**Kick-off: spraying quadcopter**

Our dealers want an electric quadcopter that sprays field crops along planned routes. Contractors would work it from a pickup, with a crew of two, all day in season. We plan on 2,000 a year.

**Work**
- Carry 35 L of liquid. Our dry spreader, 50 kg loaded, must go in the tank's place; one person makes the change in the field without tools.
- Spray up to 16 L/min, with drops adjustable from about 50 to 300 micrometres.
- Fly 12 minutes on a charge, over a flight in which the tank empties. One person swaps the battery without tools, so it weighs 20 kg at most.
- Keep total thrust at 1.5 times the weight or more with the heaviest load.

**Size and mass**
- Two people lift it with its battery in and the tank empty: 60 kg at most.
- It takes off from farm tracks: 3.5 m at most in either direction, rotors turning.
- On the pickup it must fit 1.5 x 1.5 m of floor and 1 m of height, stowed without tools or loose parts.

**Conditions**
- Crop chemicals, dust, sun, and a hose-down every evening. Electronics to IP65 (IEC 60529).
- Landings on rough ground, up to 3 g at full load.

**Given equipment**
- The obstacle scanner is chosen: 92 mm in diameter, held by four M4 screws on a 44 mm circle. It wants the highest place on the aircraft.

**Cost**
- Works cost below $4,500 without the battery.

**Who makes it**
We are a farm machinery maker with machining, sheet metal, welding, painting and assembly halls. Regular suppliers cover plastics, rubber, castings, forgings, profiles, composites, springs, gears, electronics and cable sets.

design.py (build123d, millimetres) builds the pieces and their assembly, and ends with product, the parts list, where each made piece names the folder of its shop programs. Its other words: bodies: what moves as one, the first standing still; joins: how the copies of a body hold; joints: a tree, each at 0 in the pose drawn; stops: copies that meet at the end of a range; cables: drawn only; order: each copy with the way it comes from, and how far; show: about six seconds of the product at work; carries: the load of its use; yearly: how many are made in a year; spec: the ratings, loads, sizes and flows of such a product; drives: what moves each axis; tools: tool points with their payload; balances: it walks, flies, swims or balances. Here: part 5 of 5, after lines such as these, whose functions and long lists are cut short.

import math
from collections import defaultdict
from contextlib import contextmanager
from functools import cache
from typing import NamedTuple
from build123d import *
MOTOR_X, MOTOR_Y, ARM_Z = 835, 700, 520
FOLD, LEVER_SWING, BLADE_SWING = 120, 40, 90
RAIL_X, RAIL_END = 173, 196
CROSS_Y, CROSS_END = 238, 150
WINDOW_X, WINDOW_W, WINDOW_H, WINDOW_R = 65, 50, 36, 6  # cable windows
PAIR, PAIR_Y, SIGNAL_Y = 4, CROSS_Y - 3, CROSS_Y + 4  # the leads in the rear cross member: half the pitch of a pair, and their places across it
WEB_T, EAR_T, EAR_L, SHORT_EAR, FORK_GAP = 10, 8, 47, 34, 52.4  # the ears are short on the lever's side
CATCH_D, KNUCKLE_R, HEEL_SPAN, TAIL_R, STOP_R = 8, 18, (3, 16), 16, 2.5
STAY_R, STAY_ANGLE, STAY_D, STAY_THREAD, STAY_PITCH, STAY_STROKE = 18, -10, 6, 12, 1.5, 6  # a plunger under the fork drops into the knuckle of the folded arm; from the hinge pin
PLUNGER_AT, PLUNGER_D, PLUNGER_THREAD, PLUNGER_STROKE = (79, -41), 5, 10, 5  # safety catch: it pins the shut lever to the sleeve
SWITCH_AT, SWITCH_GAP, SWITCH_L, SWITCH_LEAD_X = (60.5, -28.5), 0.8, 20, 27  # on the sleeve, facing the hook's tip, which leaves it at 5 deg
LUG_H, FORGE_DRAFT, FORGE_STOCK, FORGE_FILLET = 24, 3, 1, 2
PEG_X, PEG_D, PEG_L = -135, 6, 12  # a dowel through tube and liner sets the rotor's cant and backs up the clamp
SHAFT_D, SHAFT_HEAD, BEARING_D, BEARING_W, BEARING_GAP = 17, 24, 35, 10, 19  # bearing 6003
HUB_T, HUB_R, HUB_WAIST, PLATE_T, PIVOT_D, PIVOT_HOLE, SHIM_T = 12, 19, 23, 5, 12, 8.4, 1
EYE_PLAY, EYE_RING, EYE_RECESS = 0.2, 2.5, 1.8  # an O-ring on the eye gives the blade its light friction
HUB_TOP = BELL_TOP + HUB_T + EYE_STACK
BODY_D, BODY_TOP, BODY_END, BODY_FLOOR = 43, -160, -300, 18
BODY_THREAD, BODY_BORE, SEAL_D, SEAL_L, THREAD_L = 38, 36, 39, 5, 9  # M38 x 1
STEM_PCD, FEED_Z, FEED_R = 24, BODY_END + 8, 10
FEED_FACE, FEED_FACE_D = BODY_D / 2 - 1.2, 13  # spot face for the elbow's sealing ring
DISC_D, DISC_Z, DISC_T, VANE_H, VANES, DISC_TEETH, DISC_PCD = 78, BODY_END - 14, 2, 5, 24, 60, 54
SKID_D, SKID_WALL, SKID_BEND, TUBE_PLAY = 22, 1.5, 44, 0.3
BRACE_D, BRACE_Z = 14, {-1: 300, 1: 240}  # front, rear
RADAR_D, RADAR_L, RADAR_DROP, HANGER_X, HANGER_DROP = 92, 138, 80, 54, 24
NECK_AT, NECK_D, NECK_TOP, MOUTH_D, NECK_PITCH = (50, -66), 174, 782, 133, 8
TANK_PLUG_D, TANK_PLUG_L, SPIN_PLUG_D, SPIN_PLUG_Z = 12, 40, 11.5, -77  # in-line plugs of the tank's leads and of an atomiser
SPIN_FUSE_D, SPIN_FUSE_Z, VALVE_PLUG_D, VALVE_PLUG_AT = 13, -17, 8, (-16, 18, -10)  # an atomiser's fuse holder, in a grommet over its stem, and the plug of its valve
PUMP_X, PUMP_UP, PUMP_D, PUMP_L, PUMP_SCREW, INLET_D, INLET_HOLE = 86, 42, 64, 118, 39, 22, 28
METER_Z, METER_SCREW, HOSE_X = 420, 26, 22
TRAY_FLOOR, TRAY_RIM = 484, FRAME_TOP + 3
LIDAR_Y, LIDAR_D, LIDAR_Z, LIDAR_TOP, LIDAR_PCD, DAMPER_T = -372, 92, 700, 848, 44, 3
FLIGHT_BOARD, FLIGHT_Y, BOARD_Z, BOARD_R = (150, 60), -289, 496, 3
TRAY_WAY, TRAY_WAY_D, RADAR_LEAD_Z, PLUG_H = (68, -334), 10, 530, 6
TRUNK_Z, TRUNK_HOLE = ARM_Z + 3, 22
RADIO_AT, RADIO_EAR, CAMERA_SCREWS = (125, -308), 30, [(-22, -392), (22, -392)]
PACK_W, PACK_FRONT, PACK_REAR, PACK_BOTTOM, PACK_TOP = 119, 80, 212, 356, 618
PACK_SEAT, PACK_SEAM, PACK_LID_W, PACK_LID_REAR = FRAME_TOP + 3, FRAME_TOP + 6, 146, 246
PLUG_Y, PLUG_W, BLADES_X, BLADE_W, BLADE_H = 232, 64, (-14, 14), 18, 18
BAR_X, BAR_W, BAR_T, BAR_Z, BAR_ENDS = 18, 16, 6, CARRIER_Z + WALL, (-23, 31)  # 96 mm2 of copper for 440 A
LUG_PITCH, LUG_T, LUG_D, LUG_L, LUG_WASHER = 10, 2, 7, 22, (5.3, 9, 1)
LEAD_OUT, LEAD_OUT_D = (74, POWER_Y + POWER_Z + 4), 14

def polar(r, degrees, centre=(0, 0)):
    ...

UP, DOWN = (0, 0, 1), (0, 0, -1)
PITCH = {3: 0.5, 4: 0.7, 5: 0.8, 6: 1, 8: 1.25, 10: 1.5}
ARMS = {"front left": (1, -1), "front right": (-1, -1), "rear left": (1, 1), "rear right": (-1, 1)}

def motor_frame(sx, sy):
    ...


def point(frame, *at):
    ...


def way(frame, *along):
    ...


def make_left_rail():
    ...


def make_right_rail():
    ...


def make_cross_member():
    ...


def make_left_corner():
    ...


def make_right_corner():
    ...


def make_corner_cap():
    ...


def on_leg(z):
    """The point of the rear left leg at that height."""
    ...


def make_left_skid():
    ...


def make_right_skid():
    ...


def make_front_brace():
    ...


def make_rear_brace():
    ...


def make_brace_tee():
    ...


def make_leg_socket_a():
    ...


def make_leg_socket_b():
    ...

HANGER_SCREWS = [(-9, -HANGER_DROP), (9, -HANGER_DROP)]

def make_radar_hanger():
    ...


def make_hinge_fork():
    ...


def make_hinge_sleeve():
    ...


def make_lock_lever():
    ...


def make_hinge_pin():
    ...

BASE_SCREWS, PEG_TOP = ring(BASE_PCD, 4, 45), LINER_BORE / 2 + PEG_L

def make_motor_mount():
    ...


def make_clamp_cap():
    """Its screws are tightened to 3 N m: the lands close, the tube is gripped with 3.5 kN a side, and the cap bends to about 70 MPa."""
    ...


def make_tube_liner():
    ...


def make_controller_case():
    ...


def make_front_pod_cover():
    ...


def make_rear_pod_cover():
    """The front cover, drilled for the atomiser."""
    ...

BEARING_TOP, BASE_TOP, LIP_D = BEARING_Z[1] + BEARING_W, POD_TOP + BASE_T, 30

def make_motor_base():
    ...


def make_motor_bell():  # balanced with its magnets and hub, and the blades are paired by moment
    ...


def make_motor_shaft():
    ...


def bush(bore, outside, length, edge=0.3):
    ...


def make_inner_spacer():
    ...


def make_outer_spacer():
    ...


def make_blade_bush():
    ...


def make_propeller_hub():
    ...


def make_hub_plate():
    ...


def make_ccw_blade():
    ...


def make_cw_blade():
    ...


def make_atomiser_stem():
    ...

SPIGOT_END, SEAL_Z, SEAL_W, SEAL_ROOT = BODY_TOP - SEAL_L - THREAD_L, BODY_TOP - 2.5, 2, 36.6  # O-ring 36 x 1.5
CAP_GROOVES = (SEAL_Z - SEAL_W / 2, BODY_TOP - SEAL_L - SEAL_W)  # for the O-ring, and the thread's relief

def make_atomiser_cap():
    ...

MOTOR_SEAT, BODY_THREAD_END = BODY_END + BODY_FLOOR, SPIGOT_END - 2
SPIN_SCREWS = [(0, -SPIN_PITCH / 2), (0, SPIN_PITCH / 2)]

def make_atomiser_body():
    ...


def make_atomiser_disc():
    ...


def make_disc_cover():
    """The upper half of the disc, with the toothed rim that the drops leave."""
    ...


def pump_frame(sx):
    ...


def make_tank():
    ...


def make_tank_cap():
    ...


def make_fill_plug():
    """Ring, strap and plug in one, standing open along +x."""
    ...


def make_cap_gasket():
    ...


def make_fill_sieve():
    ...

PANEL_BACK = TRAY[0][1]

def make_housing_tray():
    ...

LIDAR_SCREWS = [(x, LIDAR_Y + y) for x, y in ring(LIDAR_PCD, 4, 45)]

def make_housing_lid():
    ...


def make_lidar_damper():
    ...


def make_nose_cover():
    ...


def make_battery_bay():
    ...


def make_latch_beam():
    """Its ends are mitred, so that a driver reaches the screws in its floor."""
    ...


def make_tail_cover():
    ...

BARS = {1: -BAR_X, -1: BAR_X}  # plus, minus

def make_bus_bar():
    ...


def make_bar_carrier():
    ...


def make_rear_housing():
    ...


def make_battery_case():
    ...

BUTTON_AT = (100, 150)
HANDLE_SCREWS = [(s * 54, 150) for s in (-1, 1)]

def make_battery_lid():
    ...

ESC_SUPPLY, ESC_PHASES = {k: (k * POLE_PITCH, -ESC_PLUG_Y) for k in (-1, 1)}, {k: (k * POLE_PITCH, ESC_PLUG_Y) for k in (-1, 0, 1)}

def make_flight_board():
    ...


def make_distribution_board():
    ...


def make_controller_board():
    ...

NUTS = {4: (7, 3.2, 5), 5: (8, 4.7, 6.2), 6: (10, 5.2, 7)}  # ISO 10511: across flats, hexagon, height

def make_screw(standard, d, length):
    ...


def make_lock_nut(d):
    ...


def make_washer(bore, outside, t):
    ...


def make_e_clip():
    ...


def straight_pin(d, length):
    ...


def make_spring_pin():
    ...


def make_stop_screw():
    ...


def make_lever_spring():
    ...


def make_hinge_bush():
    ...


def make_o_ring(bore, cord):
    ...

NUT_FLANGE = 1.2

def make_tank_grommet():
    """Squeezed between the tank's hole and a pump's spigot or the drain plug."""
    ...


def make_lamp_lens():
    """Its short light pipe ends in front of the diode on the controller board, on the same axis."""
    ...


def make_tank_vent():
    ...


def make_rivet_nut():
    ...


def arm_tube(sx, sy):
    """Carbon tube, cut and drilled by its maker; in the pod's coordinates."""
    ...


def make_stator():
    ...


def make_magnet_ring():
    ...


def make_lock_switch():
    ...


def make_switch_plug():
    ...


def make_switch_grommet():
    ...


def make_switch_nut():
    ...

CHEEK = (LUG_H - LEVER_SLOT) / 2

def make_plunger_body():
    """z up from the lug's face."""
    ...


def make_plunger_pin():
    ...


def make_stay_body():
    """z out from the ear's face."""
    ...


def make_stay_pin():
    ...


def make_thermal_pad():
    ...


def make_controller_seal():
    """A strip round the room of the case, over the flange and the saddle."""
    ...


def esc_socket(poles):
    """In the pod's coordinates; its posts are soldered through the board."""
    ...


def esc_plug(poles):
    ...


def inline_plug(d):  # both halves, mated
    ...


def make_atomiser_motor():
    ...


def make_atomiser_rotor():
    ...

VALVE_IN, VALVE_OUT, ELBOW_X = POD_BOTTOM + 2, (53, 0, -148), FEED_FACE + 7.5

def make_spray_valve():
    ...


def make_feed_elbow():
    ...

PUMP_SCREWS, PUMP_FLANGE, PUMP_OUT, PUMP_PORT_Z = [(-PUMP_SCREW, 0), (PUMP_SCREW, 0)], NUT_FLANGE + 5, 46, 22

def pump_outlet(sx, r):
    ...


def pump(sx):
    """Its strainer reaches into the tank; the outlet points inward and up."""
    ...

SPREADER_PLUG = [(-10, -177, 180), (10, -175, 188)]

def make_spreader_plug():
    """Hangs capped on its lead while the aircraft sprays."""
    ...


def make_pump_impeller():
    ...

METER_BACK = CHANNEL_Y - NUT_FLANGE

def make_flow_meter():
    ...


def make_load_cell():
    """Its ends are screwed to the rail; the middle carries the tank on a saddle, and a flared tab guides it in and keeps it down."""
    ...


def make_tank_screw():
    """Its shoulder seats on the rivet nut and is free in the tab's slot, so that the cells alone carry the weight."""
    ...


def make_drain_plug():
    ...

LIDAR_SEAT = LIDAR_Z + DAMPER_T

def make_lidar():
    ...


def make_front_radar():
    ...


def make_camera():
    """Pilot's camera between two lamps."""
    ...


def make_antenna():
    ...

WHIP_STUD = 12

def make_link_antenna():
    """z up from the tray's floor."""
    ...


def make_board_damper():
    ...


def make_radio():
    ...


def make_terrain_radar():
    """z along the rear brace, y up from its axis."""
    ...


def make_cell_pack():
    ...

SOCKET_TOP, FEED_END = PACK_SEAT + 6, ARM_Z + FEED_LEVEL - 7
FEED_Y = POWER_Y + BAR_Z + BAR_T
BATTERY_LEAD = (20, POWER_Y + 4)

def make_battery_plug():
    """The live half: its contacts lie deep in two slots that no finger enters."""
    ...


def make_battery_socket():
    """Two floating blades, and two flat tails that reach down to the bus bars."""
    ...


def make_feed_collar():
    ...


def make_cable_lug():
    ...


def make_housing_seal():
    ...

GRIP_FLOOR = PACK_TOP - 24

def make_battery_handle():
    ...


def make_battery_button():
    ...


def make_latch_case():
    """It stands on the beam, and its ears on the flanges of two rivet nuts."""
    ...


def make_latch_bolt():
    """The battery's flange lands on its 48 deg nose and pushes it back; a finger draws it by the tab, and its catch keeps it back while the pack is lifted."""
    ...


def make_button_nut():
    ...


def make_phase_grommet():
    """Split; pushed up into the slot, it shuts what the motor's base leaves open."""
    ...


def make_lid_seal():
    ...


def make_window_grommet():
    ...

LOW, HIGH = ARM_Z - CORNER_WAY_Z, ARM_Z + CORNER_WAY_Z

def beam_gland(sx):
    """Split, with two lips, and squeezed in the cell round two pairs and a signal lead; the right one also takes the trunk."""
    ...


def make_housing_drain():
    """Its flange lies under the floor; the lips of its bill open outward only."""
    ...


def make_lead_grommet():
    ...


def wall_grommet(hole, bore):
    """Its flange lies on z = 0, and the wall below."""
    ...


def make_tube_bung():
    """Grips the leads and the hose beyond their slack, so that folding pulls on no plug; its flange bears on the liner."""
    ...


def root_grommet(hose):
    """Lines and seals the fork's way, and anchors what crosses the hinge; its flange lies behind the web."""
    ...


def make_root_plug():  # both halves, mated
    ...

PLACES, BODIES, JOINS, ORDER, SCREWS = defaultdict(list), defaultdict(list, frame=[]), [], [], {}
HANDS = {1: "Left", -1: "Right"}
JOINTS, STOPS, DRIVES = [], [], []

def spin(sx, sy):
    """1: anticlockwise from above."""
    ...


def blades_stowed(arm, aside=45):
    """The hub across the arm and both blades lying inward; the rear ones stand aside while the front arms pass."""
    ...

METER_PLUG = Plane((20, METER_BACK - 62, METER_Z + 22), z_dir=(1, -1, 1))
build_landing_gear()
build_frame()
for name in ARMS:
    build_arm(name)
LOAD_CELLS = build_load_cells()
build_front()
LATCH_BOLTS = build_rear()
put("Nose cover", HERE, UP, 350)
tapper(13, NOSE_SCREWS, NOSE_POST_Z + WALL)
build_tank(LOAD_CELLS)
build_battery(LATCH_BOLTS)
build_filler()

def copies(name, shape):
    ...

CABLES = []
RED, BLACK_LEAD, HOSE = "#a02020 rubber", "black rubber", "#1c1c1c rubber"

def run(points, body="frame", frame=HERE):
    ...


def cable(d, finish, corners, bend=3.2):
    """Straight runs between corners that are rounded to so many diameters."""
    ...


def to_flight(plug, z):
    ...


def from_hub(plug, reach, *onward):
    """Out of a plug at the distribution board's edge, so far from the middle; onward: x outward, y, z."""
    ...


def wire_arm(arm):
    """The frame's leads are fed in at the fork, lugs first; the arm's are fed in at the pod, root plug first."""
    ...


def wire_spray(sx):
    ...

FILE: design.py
def wire_sensors():
    cable(6, BLACK_LEAD, from_hub("trunk", 73, (79, SIGNAL_Y, HIGH), (RAIL_X + 4.5, SIGNAL_Y, HIGH), (RAIL_X + 4.5, -CROSS_Y + 4.5, HIGH + 1), (WINDOW_X - 1, -CROSS_Y + 4.5, TRUNK_Z + 2), (WINDOW_X - 1, -288, TRUNK_Z + 2))
          + to_flight("trunk", HIGH))
    low, (x, y) = FEED_END + 1, BATTERY_LEAD
    for pole, finish in ((1, RED), (-1, BLACK_LEAD)):
        tail = BAR_W / 2 - BARS[pole]
        cable(2.5, finish, from_hub("supply", 66 + pole * 1.5, (66 + pole * 1.5, FEED_Y + 3 - 2 * pole, low), (tail + 14, FEED_Y + 3 - 2 * pole, low), (tail, FEED_Y + 1.5, low + 1)))
    cable(3, BLACK_LEAD, from_hub("battery", 70, (70, y, low), (x, y, low), (x, y, PACK_SEAT)))
    cable(3, BLACK_LEAD, run([(0, PLUG_Y - 9, 586), (0, 196, 577)], "battery"))
    for k, (y, z) in enumerate(((CAMERA_SCREWS[0][1], TRAY_FLOOR), (LIDAR_Y, LIDAR_SEAT))):  # Ethernet
        x = RADIO_AT[0] - 6 + 12 * k
        cable(4, BLACK_LEAD, run([(2.2 + 2.5 * k, y, z), (2.2 + 2.5 * k, y, 546 + 14 * k), (24, -322, 546 + 14 * k), (x, RADIO_AT[1] - 14, 546 + 14 * k), (x, RADIO_AT[1] - 14, BOARD_Z + 18)]))
    cable(5, BLACK_LEAD, run([(0, LIDAR_Y, LIDAR_SEAT), (0, LIDAR_Y, 590)]) + to_flight("lidar", 556))
    cable(4, BLACK_LEAD, run([(0, PANEL_BACK, RADAR_LEAD_Z), (0, PANEL_BACK + 30, RADAR_LEAD_Z)]) + to_flight("radar", RADAR_LEAD_Z))
    cable(4, BLACK_LEAD, run([(-2.2, CAMERA_SCREWS[0][1], z) for z in (TRAY_FLOOR, 520)]) + to_flight("camera", 520))
    cable(3, BLACK_LEAD, run([(RADIO_AT[0] - 16, RADIO_AT[1], z) for z in (BOARD_Z + 18, 536)]) + to_flight("radio", 536))
    x, y = polar(1.5, 270, TRAY_WAY)
    along = [tuple(METER_PLUG.origin + METER_PLUG.z_dir * reach) for reach in (-16, 0, TANK_PLUG_L, TANK_PLUG_L + 10)]
    cable(2.5, BLACK_LEAD, run([(0, METER_BACK - 28, METER_Z), (0, METER_BACK - 40, METER_Z), *along[:2]]))
    cable(2.5, BLACK_LEAD, run([*along[2:], (x, y, 470), (x, y, 533)]) + to_flight("meter", 533))
    x, y = LEAD_OUT
    tied = [tuple(on_leg(z) + Vector(-SKID_D / 2 - 7, 0, 0)) for z in (400, 290)]
    brace = on_leg(BRACE_Z[1])
    cable(4, BLACK_LEAD, from_hub("terrain radar", x + 2.1) + run([(x + 2.1, y, 456), *tied, (160, brace.Y, brace.Z + 10), (80, brace.Y, brace.Z + 12), (76, brace.Y + 30, brace.Z - 10),
                                                           (30, brace.Y + 16, brace.Z - 14), (30, brace.Y + 10, brace.Z - RADAR_DROP + RADAR_D / 2 - 3)]))
    cable(2.5, BLACK_LEAD, run([(*BUTTON_AT, PACK_TOP - 20), (*BUTTON_AT, 584), (80, BUTTON_AT[1], 580.5)], "battery"))
    cable(2, BLACK_LEAD, run([(PUMP_D / 2, 0, PUMP_L - 20)], frame=pump_frame(-1)) + run([SPREADER_PLUG[0]]))


for name in ARMS:
    wire_arm(name)
for hand in HANDS:
    wire_spray(hand)
wire_sensors()

if __name__ == "__main__":
    assembly = Compound(children=[
        *copies("Right skid", make_right_skid()),  # Right skid
        *copies("Brace tee", make_brace_tee()),  # Brace tee
        *copies("Leg socket A", make_leg_socket_a()),  # Leg socket A
        *copies("Leg socket B", make_leg_socket_b()),  # Leg socket B
        *copies("Front brace", make_front_brace()),  # Front brace
        *copies("Rear brace", make_rear_brace()),  # Rear brace
        *copies("Radar hanger", make_radar_hanger()),  # Radar hanger
        *copies("Left skid", make_left_skid()),  # Left skid
        *copies("Terrain radar", make_terrain_radar()),  # Terrain radar
        *copies("Right rail", make_right_rail()),  # Right rail
        *copies("Window grommet", make_window_grommet()),  # Window grommet
        *copies("Right corner", make_right_corner()),  # Right corner
        *copies("Spring pin", make_spring_pin()),  # Spring pin
        *copies("Cross member", make_cross_member()),  # Cross member
        *copies("Left rail", make_left_rail()),  # Left rail
        *copies("Left corner", make_left_corner()),  # Left corner
        *copies("Corner cap", make_corner_cap()),  # Corner cap
        *copies("Left gland", beam_gland(1)),  # Left gland

        *copies("Right gland", beam_gland(-1)),  # Right gland
        *copies("Hinge fork", make_hinge_fork()),  # Hinge fork
        *copies("Front root grommet", root_grommet(hose=False)),  # Front root grommet
        *copies("Rear root grommet", root_grommet(hose=True)),  # Rear root grommet
        *copies("Root plug", make_root_plug()),  # Root plug
        *copies("Stay body", make_stay_body()),  # Stay body
        *copies("Stay pin", make_stay_pin()),  # Stay pin
        *copies("Switch plug", make_switch_plug()),  # Switch plug
        *copies("Switch grommet", make_switch_grommet()),  # Switch grommet
        *copies("Lock switch", make_lock_switch()),  # Lock switch
        *copies("Switch nut", make_switch_nut()),  # Switch nut
        *copies("Plunger body", make_plunger_body()),  # Plunger body
        *copies("Plunger pin", make_plunger_pin()),  # Plunger pin
        *copies("Stop screw", make_stop_screw()),  # Stop screw
        *copies("Hinge sleeve", make_hinge_sleeve()),  # Hinge sleeve
        *copies("Hinge bush", make_hinge_bush()),  # Hinge bush
        *copies("Catch pin", straight_pin(CATCH_D, LUG_H)),  # Catch pin
        *copies("Front left tube", arm_tube(1, -1)),  # Front left tube
        *copies("Tube liner", make_tube_liner()),  # Tube liner
        *copies("Tube bung", make_tube_bung()),  # Tube bung
        *copies("Motor base", make_motor_base()),  # Motor base
        *copies("Bearing outer ring", bush(22.9, BEARING_D, BEARING_W)),  # Bearing outer ring
        *copies("Bearing inner ring", make_washer(SHAFT_D, 22.8, BEARING_W)),  # Bearing inner ring
        *copies("Outer spacer", make_outer_spacer()),  # Outer spacer
        *copies("Inner spacer", make_inner_spacer()),  # Inner spacer
        *copies("Stator", make_stator()),  # Stator
        *copies("Motor mount", make_motor_mount()),  # Motor mount
        *copies("Mount dowel", straight_pin(PEG_D, PEG_L)),  # Mount dowel
        *copies("Phase grommet", make_phase_grommet()),  # Phase grommet
        *copies("Motor bell", make_motor_bell()),  # Motor bell
        *copies("Magnet ring", make_magnet_ring()),  # Magnet ring
        *copies("Motor shaft", make_motor_shaft()),  # Motor shaft
        *copies("Shaft washer", make_washer(8.4, 21, 4)),  # Shaft washer
        *copies("Clamp cap", make_clamp_cap()),  # Clamp cap
        *copies("Controller case", make_controller_case()),  # Controller case
        *copies("Thermal pad", make_thermal_pad()),  # Thermal pad
        *copies("Controller board", make_controller_board()),  # Controller board
        *copies("Controller seal", make_controller_seal()),  # Controller seal
        *copies("Supply socket", esc_socket(ESC_SUPPLY)),  # Supply socket
        *copies("Phase socket", esc_socket(ESC_PHASES)),  # Phase socket
        *copies("Front lamp lens", make_lamp_lens()),  # Front lamp lens
        *copies("Rear lamp lens", make_lamp_lens()),  # Rear lamp lens
        *copies("Supply plug", esc_plug(ESC_SUPPLY)),  # Supply plug
        *copies("Phase plug", esc_plug(ESC_PHASES)),  # Phase plug
        *copies("Front pod cover", make_front_pod_cover()),  # Front pod cover
        *copies("Hinge pin", make_hinge_pin()),  # Hinge pin
        *copies("Hinge clip", make_e_clip()),  # Hinge clip
        *copies("Lock lever", make_lock_lever()),  # Lock lever
        *copies("Lever spring", make_lever_spring()),  # Lever spring
        *copies("Propeller hub", make_propeller_hub()),  # Propeller hub
        *copies("Blade bush", make_blade_bush()),  # Blade bush
        *copies("Blade shim", make_washer(PIVOT_D + 0.1, 36, SHIM_T)),  # Blade shim
        *copies("CW blade", make_cw_blade()),  # CW blade
        *copies("Blade ring", make_o_ring(PIVOT_D, EYE_RING)),  # Blade ring
        *copies("Hub plate", make_hub_plate()),  # Hub plate
        *copies("Front right tube", arm_tube(-1, -1)),  # Front right tube
        *copies("CCW blade", make_ccw_blade()),  # CCW blade
        *copies("Rear left tube", arm_tube(1, 1)),  # Rear left tube
        *copies("Rear pod cover", make_rear_pod_cover()),  # Rear pod cover
        *copies("Atomiser body", make_atomiser_body()),  # Atomiser body
        *copies("Atomiser motor", make_atomiser_motor()),  # Atomiser motor
        *copies("Atomiser rotor", make_atomiser_rotor()),  # Atomiser rotor
        *copies("Feed elbow", make_feed_elbow()),  # Feed elbow
        *copies("Atomiser cap", make_atomiser_cap()),  # Atomiser cap
        *copies("Lead grommet", make_lead_grommet()),  # Lead grommet
        *copies("Atomiser seal", make_o_ring(36, 1.5)),  # Atomiser seal
        *copies("Atomiser stem", make_atomiser_stem()),  # Atomiser stem
        *copies("Atomiser plug", inline_plug(SPIN_PLUG_D)),  # Atomiser plug
        *copies("Fuse grommet", wall_grommet(SPIN_FUSE_D + 1, SPIN_FUSE_D - 2.4)),  # Fuse grommet
        *copies("Atomiser fuse", inline_plug(SPIN_FUSE_D)),  # Atomiser fuse
        *copies("Valve plug", inline_plug(VALVE_PLUG_D)),  # Valve plug
        *copies("Spray valve", make_spray_valve()),  # Spray valve
        *copies("Atomiser disc", make_atomiser_disc()),  # Atomiser disc
        *copies("Disc cover", make_disc_cover()),  # Disc cover
        *copies("Disc washer", make_washer(4.3, 9, 0.8)),  # Disc washer
        *copies("Rear right tube", arm_tube(-1, 1)),  # Rear right tube
        *copies("Housing tray", make_housing_tray()),  # Housing tray
        *copies("Front radar", make_front_radar()),  # Front radar
        *copies("Camera", make_camera()),  # Camera
        *copies("Floor grommet", wall_grommet(TRAY_WAY_D, 5.5)),  # Floor grommet
        *copies("Trunk grommet", wall_grommet(TRUNK_HOLE, 11)),  # Trunk grommet
        *copies("Link antenna", make_link_antenna()),  # Link antenna
        *copies("Board damper", make_board_damper()),  # Board damper
        *copies("Flight board", make_flight_board()),  # Flight board
        *copies("Radio", make_radio()),  # Radio
        *copies("Lid seal", make_lid_seal()),  # Lid seal
        *copies("Housing lid", make_housing_lid()),  # Housing lid
        *copies("Lidar damper", make_lidar_damper()),  # Lidar damper
        *copies("Lidar", make_lidar()),  # Lidar
        *copies("Antenna", make_antenna()),  # Antenna
        *copies("Bar carrier", make_bar_carrier()),  # Bar carrier
        *copies("Bus bar", make_bus_bar()),  # Bus bar
        *copies("Cable lug", make_cable_lug()),  # Cable lug
        *copies("Lug washer", make_washer(*LUG_WASHER)),  # Lug washer
        *copies("Distribution board", make_distribution_board()),  # Distribution board
        *copies("Rear housing", make_rear_housing()),  # Rear housing
        *copies("Housing seal", make_housing_seal()),  # Housing seal
        *copies("Housing grommet", wall_grommet(LEAD_OUT_D, 8.4)),  # Housing grommet
        *copies("Housing drain", make_housing_drain()),  # Housing drain
        *copies("Battery bay", make_battery_bay()),  # Battery bay
        *copies("Battery socket", make_battery_socket()),  # Battery socket
        *copies("Feed collar", make_feed_collar()),  # Feed collar
        *copies("Tail cover", make_tail_cover()),  # Tail cover
        *copies("Load cell", make_load_cell()),  # Load cell
        *copies("Tank", make_tank()),  # Tank
        *copies("Rivet nut", make_rivet_nut()),  # Rivet nut
        *copies("Tank grommet", make_tank_grommet()),  # Tank grommet
        *copies("Drain plug", make_drain_plug()),  # Drain plug
        *copies("Tank screw", make_tank_screw()),  # Tank screw
        *copies("Tank plug", inline_plug(TANK_PLUG_D)),  # Tank plug
        *copies("Left pump", pump(1)),  # Left pump
        *copies("Left impeller", make_pump_impeller()),  # Left impeller
        *copies("Right pump", pump(-1)),  # Right pump
        *copies("Right impeller", make_pump_impeller()),  # Right impeller
        *copies("Flow meter", make_flow_meter()),  # Flow meter
        *copies("Spreader plug", make_spreader_plug()),  # Spreader plug
        *copies("Nose cover", make_nose_cover()),  # Nose cover
        *copies("Battery case", make_battery_case()),  # Battery case
        *copies("Cell pack", make_cell_pack()),  # Cell pack
        *copies("Battery plug", make_battery_plug()),  # Battery plug
        *copies("Battery lid", make_battery_lid()),  # Battery lid
        *copies("Battery handle", make_battery_handle()),  # Battery handle
        *copies("Battery button", make_battery_button()),  # Battery button
        *copies("Button nut", make_button_nut()),  # Button nut
        *copies("Latch beam", make_latch_beam()),  # Latch beam
        *copies("Latch case", make_latch_case()),  # Latch case
        *copies("Latch bolt", make_latch_bolt()),  # Latch bolt
        *copies("Fill sieve", make_fill_sieve()),  # Fill sieve
        *copies("Tank cap", make_tank_cap()),  # Tank cap
        *copies("Cap gasket", make_cap_gasket()),  # Cap gasket
        *copies("Fill plug", make_fill_plug()),  # Fill plug
        *copies("Tank vent", make_tank_vent()),  # Tank vent
        *copies("Lock nut M4", make_lock_nut(4)),  # Lock nut M4
        *copies("Lock nut M5", make_lock_nut(5)),  # Lock nut M5
        *copies("Lock nut M6", make_lock_nut(6)),  # Lock nut M6
        *copies("Button screw M5x12", make_screw("ISO7380", 5, 12)),  # Button screw M5x12
        *copies("Button screw M6x16", make_screw("ISO7380", 6, 16)),  # Button screw M6x16
        *copies("Button screw M6x20", make_screw("ISO7380", 6, 20)),  # Button screw M6x20
        *copies("Button screw M6x40", make_screw("ISO7380", 6, 40)),  # Button screw M6x40
        *copies("Button screw M8x30", make_screw("ISO7380", 8, 30)),  # Button screw M8x30
        *copies("Cap screw M3x10", make_screw("ISO4762", 3, 10)),  # Cap screw M3x10
        *copies("Cap screw M3x22", make_screw("ISO4762", 3, 22)),  # Cap screw M3x22
        *copies("Cap screw M3x6", make_screw("ISO4762", 3, 6)),  # Cap screw M3x6
        *copies("Cap screw M4x10", make_screw("ISO4762", 4, 10)),  # Cap screw M4x10
        *copies("Cap screw M4x12", make_screw("ISO4762", 4, 12)),  # Cap screw M4x12
        *copies("Cap screw M4x14", make_screw("ISO4762", 4, 14)),  # Cap screw M4x14
        *copies("Cap screw M4x30", make_screw("ISO4762", 4, 30)),  # Cap screw M4x30
        *copies("Cap screw M4x40", make_screw("ISO4762", 4, 40)),  # Cap screw M4x40
        *copies("Cap screw M4x8", make_screw("ISO4762", 4, 8)),  # Cap screw M4x8
        *copies("Cap screw M5x16", make_screw("ISO4762", 5, 16)),  # Cap screw M5x16
        *copies("Cap screw M5x20", make_screw("ISO4762", 5, 20)),  # Cap screw M5x20
        *copies("Cap screw M5x25", make_screw("ISO4762", 5, 25)),  # Cap screw M5x25
        *copies("Cap screw M5x40", make_screw("ISO4762", 5, 40)),  # Cap screw M5x40
        *copies("Cap screw M5x8", make_screw("ISO4762", 5, 8)),  # Cap screw M5x8
        *copies("Cap screw M6x10", make_screw("ISO4762", 6, 10)),  # Cap screw M6x10
        *copies("Cap screw M6x20", make_screw("ISO4762", 6, 20)),  # Cap screw M6x20
        *copies("Cap screw M8x20", make_screw("ISO4762", 8, 20)),  # Cap screw M8x20
        *copies("Countersunk screw M8x20", make_screw("ISO10642", 8, 20)),  # Countersunk screw M8x20
        *copies("Tapping screw 2.2x6.5", make_screw("TAPPING", 2.2, 6.5)),  # Tapping screw 2.2x6.5
        *copies("Tapping screw 3.5x13", make_screw("TAPPING", 3.5, 13)),  # Tapping screw 3.5x13
        *copies("Tapping screw 3.5x16", make_screw("TAPPING", 3.5, 16)),  # Tapping screw 3.5x16
        *copies("Tapping screw 3.5x9.5", make_screw("TAPPING", 3.5, 9.5)),  # Tapping screw 3.5x9.5
    ])


def made(material, finish, **more):
    return {"material": material, "finish": finish, **more}


def unit(name, grams, finish="black plastic", material="PA6-GF30", **more):
    return {"bought": name, "grams": grams, "finish": finish, "material": material, **more}


def thread(male, d, pitch, start, end):
    return {"male": male, "d": d, "pitch": pitch, "from": list(start), "to": list(end)}


def taps(d, spots, z0, z1):
    return [thread(False, d, PITCH[d], (*at, z0), (*at, z1)) for at in spots]


ALLOY, STRONG_ALLOY, DIE_CAST, NYLON, STAINLESS = "aluminium 6061-T6", "aluminium 7075-T6", "aluminium A380", "PA6-GF30", "stainless steel 304"
SPONGE = "foam"  # closed-cell EPDM
BLACK, BLACK_PAINT, ANODISED, GREY, BLUE = "#161616 plastic", "#1a1a1a paint", "#202020 anodised aluminium", "#8a8a8a plastic", "#4283c4 plastic"
MADE = {
    "Left rail": made(ALLOY, "#3a3a3a anodised aluminium"), "Right rail": made(ALLOY, "#3a3a3a anodised aluminium"),
    "Cross member": made(ALLOY, ANODISED), "Left corner": made(ALLOY, ANODISED), "Right corner": made(ALLOY, ANODISED),
    "Corner cap": made("aluminium 5052-H32", ANODISED), "Left skid": made(ALLOY, ANODISED), "Right skid": made(ALLOY, ANODISED),
    "Front brace": made(ALLOY, ANODISED), "Rear brace": made(ALLOY, ANODISED),
    "Brace tee": made(DIE_CAST, BLACK_PAINT), "Radar hanger": made(NYLON, BLACK), "Leg socket A": made(DIE_CAST, BLACK_PAINT), "Leg socket B": made(DIE_CAST, BLACK_PAINT),
    "Hinge fork": made(ALLOY, ANODISED), "Hinge sleeve": made(ALLOY, ANODISED), "Lock lever": made(STRONG_ALLOY, ANODISED), "Hinge pin": made("stainless steel 420", "stainless steel"),
    "Motor mount": made(DIE_CAST, BLACK_PAINT), "Clamp cap": made(DIE_CAST, BLACK_PAINT), "Controller case": made(DIE_CAST, BLACK_PAINT),
    "Front pod cover": made(NYLON, BLACK), "Rear pod cover": made(NYLON, BLACK), "Motor base": made(DIE_CAST, "aluminium"), "Motor bell": made(DIE_CAST, "#484848 paint"),
    "Motor shaft": made("stainless steel 420", "stainless steel"), "Inner spacer": made(ALLOY, "aluminium"), "Outer spacer": made(ALLOY, "aluminium"),
    "Propeller hub": made(STRONG_ALLOY, "#404040 anodised aluminium"), "Hub plate": made(ALLOY, "#a8a8a8 anodised aluminium"), "Blade bush": made(STAINLESS, "stainless steel"),
    "CW blade": made(NYLON, "#4a4a4a plastic"), "CCW blade": made(NYLON, "#4a4a4a plastic"),
    "Atomiser stem": made(NYLON, BLACK), "Atomiser disc": made("acetal (POM)", "#303030 plastic"), "Disc cover": made("acetal (POM)", "#303030 plastic"),
    "Atomiser cap": made(ALLOY, "#4a86c8 anodised aluminium", threads=[thread(True, BODY_THREAD, 1, (0, 0, SPIGOT_END), (0, 0, CAP_GROOVES[1]))]),
    "Atomiser body": made(ALLOY, "#2f68a8 anodised aluminium", threads=[thread(False, BODY_THREAD, 1, (0, 0, BODY_TOP - SEAL_L - 1), (0, 0, SPIGOT_END))]),
    "Tank": made("HDPE", "#e6e6e2 plastic"),
    "Tank cap": made("PP", "#909090 plastic"),
    "Fill plug": made("TPE", "#2c2c2c rubber"), "Cap gasket": made(SPONGE, "black rubber"), "Fill sieve": made("PP", "#d8d8d4 plastic"),
    "Housing tray": made(NYLON, GREY), "Housing lid": made(NYLON, GREY), "Lidar damper": made("rubber EPDM", "black rubber"), "Nose cover": made("ASA", BLUE),
    "Battery bay": made(NYLON, BLACK), "Tail cover": made("ASA", BLUE), "Rear housing": made("PA6-GF30 V0", BLACK), "Bar carrier": made("PA6-GF30 V0", BLACK), "Bus bar": made("copper", "tin"),
    "Battery case": made("PC-ABS V0", "#5e5e5e plastic"), "Battery lid": made("PC-ABS V0", "#a4a4a4 plastic"),
    "Flight board": made("FR4", "green"), "Distribution board": made("FR4", "green"), "Controller board": made("FR4", "green"),
    "Tube liner": made(ALLOY, "anodised aluminium"), "Latch beam": made(ALLOY, ANODISED),
}
FRAMELESS = "frameless outrunner motor 12028, 45 rpm/V, 66 V 7 kW peak, coated windings"
SPINNER = "sealed brushless inrunner motor 3596, 66 V 500 W, driver built in"
PUMPS = {side: f"brushless motor with impeller pump head and strainer, {side} push-in outlet 10 mm, 12 L/min, 1.8 bar, 66 V 130 W" for side in ("left", "right")}
PLUNGER, LATCH = "index plunger M10 x 1, pin 5, stroke 5, spring 6 to 15 N", "spring slam latch with hold-open catch, bolt 12 x 10, throw 9, 500 N"
STAY = "index plunger M12 x 1.5, hardened pin 6, stroke 6, spring 7 to 19 N"
BOUGHT = {
    **{f"{arm.capitalize()} tube": unit("carbon fibre tube 40 x 36 x 628, cut and drilled", 230, "#202020 plastic", "carbon fibre") for arm in ARMS},
    "Stator": unit(FRAMELESS, 1000, "copper", "electrical steel M270-35A", threads=taps(6, BASE_SCREWS, BASE_TOP, BASE_TOP + 14)),
    "Magnet ring": unit(FRAMELESS, 410, "steel", "mild steel S235"),
    "Bearing outer ring": {"bought": "BEARING 6003"}, "Bearing inner ring": {"bought": "BEARING 6003"},  # sealed, clearance C3 (11 to 25 um), of which the two fits take 10 at most
    "Shaft washer": unit("thick washer DIN 7349 8.4 x 21 x 4", 9, "stainless steel", STAINLESS), "Blade shim": unit("PTFE thrust washer 12.1 x 36 x 1", 2, "white plastic", "PTFE"),
    "Hinge bush": unit("flanged plain bush 10 x 12 x 13", 4, "bronze", "phosphor bronze"), "Catch pin": unit("grooved pin ISO 8745 8 x 24", 9, "stainless steel", STAINLESS),
    "Stop screw": {"bought": "ISO4026 M10x10", "material": STAINLESS, "finish": "blackened steel"},
    "Hinge clip": {"bought": "DIN6799 8", "material": STAINLESS},
    "Lever spring": unit("crest-to-crest wave spring 14.6 x 11, 6 free, 60 N at 4.5", 1, "stainless steel", "stainless spring steel 301"),
    "Spring pin": unit("spring pin ISO 8752 6 x 28, 26 kN in double shear", 4, "blackened steel", "spring steel"),
    "Plunger body": unit(PLUNGER, 10, "blackened steel", STAINLESS, threads=[thread(True, PLUNGER_THREAD, 1, (0, 0, 0), (0, 0, -CHEEK))]), "Plunger pin": unit(PLUNGER, 8, "black plastic", STAINLESS),
    "Stay body": unit(STAY, 18, "blackened steel", STAINLESS, threads=[thread(True, STAY_THREAD, STAY_PITCH, (0, 0, 0), (0, 0, -EAR_T))]), "Stay pin": unit(STAY, 14, "black plastic", "stainless steel 420"),
    "Mount dowel": {"bought": f"ISO2338 {PEG_D}x{PEG_L}", "material": STAINLESS},
    "Latch case": unit(LATCH, 24, "black paint", "zinc"), "Latch bolt": unit(LATCH, 24, "black paint", "zinc"),
    "Lock switch": unit("inductive proximity switch M5 x 0.5 for all metals, range 1.5 mm, 12 V, NPN open collector, with plug end", 4, "stainless steel", STAINLESS, threads=[thread(True, 5, 0.5, (0, 0, 0), (0, 0, SWITCH_L))]),
    "Switch plug": unit("sealed keyed snap-on sensor socket 6.5 mm, 3 pins", 1), "Switch grommet": unit("split sealing plug 7 for a 2.5 mm lead", 0.2, "black rubber", "rubber EPDM"),
    "Root plug": unit("sealed keyed latching in-line plug and socket, 2 poles 120 A and 4 pins 5 A", 24),
    "Front root grommet": unit("split flanged multi-cable grommet 28, three ways", 8, "black rubber", "rubber EPDM"),
    "Rear root grommet": unit("split flanged multi-cable grommet 28, four ways", 7, "black rubber", "rubber EPDM"),
    "Left gland": unit("split multi-cable sealing insert 40 x 16, five ways", 7, "black rubber", "rubber EPDM"),
    "Right gland": unit("split multi-cable sealing insert 40 x 16, six ways", 7, "black rubber", "rubber EPDM"),
    "Housing drain": unit("snap-in duckbill drain valve 8 x 2.5", 0.6, "black rubber", "rubber EPDM"),
    "Lug washer": unit("ribbed conical lock washer 5.3 x 9 x 1", 0.3, "stainless steel", "stainless spring steel 301"),
    "Switch nut": unit("panel nut M5 x 0.5", 0.5, "stainless steel", STAINLESS, threads=[thread(False, 5, 0.5, (0, 0, 0), (0, 0, 2.5))]),
    "Thermal pad": unit("self-adhesive silicone thermal pad 36 x 24 x 2, 6 W/m K", 5, "grey rubber", "silicone"), "Controller seal": unit("self-adhesive sponge strip 3 x 3", 1, "grey rubber", SPONGE),
    "Supply socket": unit("board socket, 2 poles 120 A and 10 pins 5 A", 16), "Supply plug": unit("sealed keyed right-angle plug, 2 poles 120 A and 10 pins 5 A", 18),
    "Phase socket": unit("board socket, 3 poles 120 A", 19), "Phase plug": unit("sealed keyed right-angle plug, 3 poles 120 A", 20),
    "Front lamp lens": unit("panel light pipe 6 mm with dome, red", 0.7, "#8a1c18 plastic", "PC"), "Rear lamp lens": unit("panel light pipe 6 mm with dome, green", 0.7, "#1c6a34 plastic", "PC"),
    "Atomiser plug": unit("sealed keyed in-line plug and socket 11.5 mm, 3 pins 20 A", 9), "Tank plug": unit("sealed keyed in-line plug and socket 12 mm, 4 pins 10 A", 9),
    "Atomiser fuse": unit("sealed in-line fuse holder 20 A with ceramic fuse 5 x 20, 15 A, 125 V DC", 8), "Valve plug": unit("sealed keyed in-line plug and socket 8 mm, 2 pins 3 A", 3),
    "Fuse grommet": unit("split grommet 14 x 2.5, bore 10.6", 0.4, "black rubber", "rubber EPDM"),
    "Cable lug": unit("tubular cable lug 10 mm2 M5, crimped and sleeved", 4, "tin", "copper"),
    "Atomiser motor": unit(SPINNER, 250, "aluminium", ALLOY, threads=taps(3, SPIN_SCREWS, MOTOR_SEAT, MOTOR_SEAT + 6)),
    "Atomiser rotor": unit(SPINNER, 115, "stainless steel", STAINLESS, threads=[thread(True, 4, PITCH[4], (0, 0, DISC_Z), (0, 0, DISC_Z - 7))]),
    "Atomiser seal": {"bought": "ORING 36x1.5", "material": "rubber FKM"}, "Blade ring": {"bought": f"ORING {PIVOT_D}x{EYE_RING}", "material": "rubber EPDM"},
    "Drain plug": unit("expanding drain plug 22 mm with wing grip", 9, material="PP"),
    "Tank screw": unit("knurled shoulder thumb screw M5 x 10, shoulder 8 x 9", 12, "blackened steel", STAINLESS, threads=[thread(True, 5, PITCH[5], (0, 0, 0), (0, 0, -10))]),
    "Tank grommet": unit("tank grommet 22 x 28", 3, "black rubber", "rubber FKM"), "Tank vent": unit("push-in tank vent 8 mm with check valve, 30 L/min", 1, material="PP"),
    "Disc washer": {"bought": "ISO7089 M4", "material": STAINLESS}, "Spray valve": unit("anti-drip solenoid valve 12 V 4 W, push-in ports 10 and 8 mm", 110),
    "Feed elbow": unit("push-in elbow M8 with sealing ring, 8 mm tube", 4, threads=[thread(True, 8, PITCH[8], (FEED_FACE, 0, FEED_Z), (FEED_FACE - 6, 0, FEED_Z))]),
    **{f"{side.capitalize()} pump": unit(name, 470, material="PP-GF30") for side, name in PUMPS.items()},
    **{f"{side.capitalize()} impeller": unit(name, 40, "white plastic", "PPS-GF40") for side, name in PUMPS.items()},
    "Rivet nut": unit("closed-end knurled rivet nut M5 with seal under its head", 3, "stainless steel", STAINLESS, threads=taps(5, [(0, 0)], NUT_FLANGE, -13)),
    "Spreader plug": unit("sealed round plug with cap, 4 pins", 8),
    "Flow meter": unit("twin-channel electromagnetic flow meter 12 V, 2 x 12 L/min, push-in ports 10 mm", 150), "Load cell": unit("digital load cell 50 kg, 12 V, CAN", 28, "black paint", ALLOY),
    "Lidar": unit("360 degree lidar with dome and obstacle processor, CAN and Ethernet, 12 V 8 W", 380, "#969696 plastic", "PC", threads=taps(4, LIDAR_SCREWS, LIDAR_SEAT, LIDAR_SEAT + 9)),
    "Front radar": unit("millimetre-wave obstacle radar, 12 V 4 W", 190, "#1e1e1e plastic"),
    "Terrain radar": unit("scanning terrain and rear radar, 12 V 8 W", 460, "#3c3c3c plastic", threads=[t for s in (-1, 1) for t in taps(4, HANGER_SCREWS, s * (HANGER_X - 2), s * (HANGER_X - 12))]),
    "Camera": unit("Ethernet camera with two LED lamps, 12 V 8 W", 120, threads=taps(4, CAMERA_SCREWS, TRAY_FLOOR, TRAY_FLOOR - 7)),
    "Antenna": unit("RTK helix antenna", 40, GREY, "PC", threads=taps(4, [(-14, 0), (14, 0)], 0, 9)), "Radio": unit("video and control link with RTK receiver and two Ethernet ports, 12 V 5 W", 60),
    "Link antenna": unit("whip antenna 2.4 and 5.8 GHz, bulkhead M6", 12, threads=[thread(True, 6, PITCH[6], (0, 0, 0), (0, 0, WHIP_STUD))]),
    "Board damper": unit("silicone damping grommet 6.5 x 1.6 with sleeve, 40 Shore A", 0.4, "grey rubber", "silicone"),
    "Cell pack": unit("potted lithium-ion cell pack 18S 66.6 V 29 Ah with protection board and CAN gauge, precharge, fuse, thermistors and keyed plug", 12900, "#b8bcc0 plastic", "PVC"),
    "Battery plug": unit("shrouded blade receptacle 2 x 250 A, 500 A peak, with signal and pilot pins", 70),
    "Battery socket": unit("floating blade connector 2 x 250 A, 500 A peak, with signal pins and bus bar tails", 110),
    "Battery handle": unit("bow handle 108 mm M4", 35, threads=taps(4, HANDLE_SCREWS, GRIP_FLOOR, GRIP_FLOOR + 10)),
    "Battery button": unit("sealed push button 16 mm", 10, threads=[thread(True, 16, 1, (0, 0, 0), (0, 0, -20))]),
    "Button nut": unit("panel nut M16 x 1", 3, "stainless steel", STAINLESS, threads=[thread(False, 16, 1, (0, 0, 0), (0, 0, 3))]),
    "Lid seal": unit("self-adhesive sponge strip 3 x 3", 2, "grey rubber", SPONGE), "Housing seal": unit("self-adhesive sponge strip 3 x 3", 1, "grey rubber", SPONGE),
    "Window grommet": unit("panel grommet 50 x 36 x 2", 2, "black rubber", "rubber EPDM"), "Lead grommet": unit("split sealing grommet 12 for a 5 mm lead", 0.8, "black rubber", "rubber EPDM"),
    "Floor grommet": unit("split membrane grommet 10 x 2.5", 0.5, "black rubber", "rubber EPDM"), "Trunk grommet": unit("split membrane grommet 22 x 2.5", 2, "black rubber", "rubber EPDM"),
    "Housing grommet": unit("split membrane grommet 14 x 2.5", 1, "black rubber", "rubber EPDM"), "Feed collar": unit("sealing collar of the blade connector, 58 x 20", 10, "black rubber", "rubber EPDM"),
    "Phase grommet": unit("split slot grommet 23 x 14 x 4", 2, "black rubber", "rubber EPDM"), "Tube bung": unit("split flanged multi-cable grommet 31", 9, "black rubber", "rubber EPDM"),
    **{f"Lock nut M{d}": {"bought": f"ISO10511 M{d}", "material": STAINLESS, "finish": "blackened steel"} for d in NUTS},
    **SCREWS,
}


def each(joint_name, value, arms=ARMS):
    return {f"{arm} {joint_name}": value for arm in arms}


def running(turns):
    return {**{f"{arm} rotor": 360 * turns * spin(*at) for arm, at in ARMS.items()}, **each("disc", 1080 * turns, REAR), **each("pump", 720 * turns, PUMPS)}


def stowed(turns, aside):
    return {name: angle + 360 * turns * spin(*at) * name.endswith("rotor") for arm, at in ARMS.items() for name, angle in blades_stowed(arm, aside).items()}


def spray_way(sx):
    """From the tank through a pump, and from an atomiser's elbow to its disc; hoses, meter and valve lie between the two."""
    pump_at, pod = pump_frame(sx), motor_frame(sx, 1)
    return [{"of": "water", "bar": 1, "in": point(pump_at, 0, 0, -10), "out": point(pump_at, *pump_outlet(sx, PUMP_OUT - 2)), "bore": 5},
            {"of": "water", "bar": 1, "in": point(pod, ELBOW_X, 0, FEED_Z + 14), "out": point(pod, FEED_R, 0, BODY_END + 1), "bore": 3}]


FRONT, REAR = list(ARMS)[:2], list(ARMS)[2:]

product = {
    "name": "Agricultural spraying quadcopter, 35 L",
    "yearly": 2000,
    "pieces": {**{name: {"folder": name.lower().replace(" ", "_"), **piece} for name, piece in MADE.items()}, **BOUGHT},
    "bodies": dict(BODIES),
    "joins": JOINS,
    "joints": JOINTS,
    "stops": STOPS,
    "drives": DRIVES,
    "cables": CABLES,
    "order": ORDER,
    "balances": True,
    "tools": [{"on": "Tank-1", "at": [0, NECK_AT[1], ARM_Z], "payload_kg": 50}],  # with the spreader in the tank's place
    "carries": [{"on": ["Tank-1"], "newtons": 345}],  # 35 L
    "show": [{"move": running(5), "seconds": 3, "steady": True},
             {"move": each("plunger", PLUNGER_STROKE), "seconds": 0.3},
             {"move": stowed(5, 45) | each("lever", LEVER_SWING), "seconds": 1},
             {"move": each("fold", FOLD, FRONT), "seconds": 1},
             {"move": each("fold", FOLD, REAR), "seconds": 1},
             {"move": stowed(5, 18) | each("stay", STAY_STROKE), "seconds": 0.5}],
    "spec": {"grams": 50000,
             "volts": 66.6, "run_hours": 0.2,
             "loads": [{"on": f"Propeller hub-{k}", "newtons": 430, "way": way(motor_frame(*at), *UP), "at": point(motor_frame(*at), 0, 0, HUB_TOP)} for k, at in enumerate(ARMS.values(), 1)],
             "flows": [flow for sx in HANDS for flow in spray_way(sx)]},
}
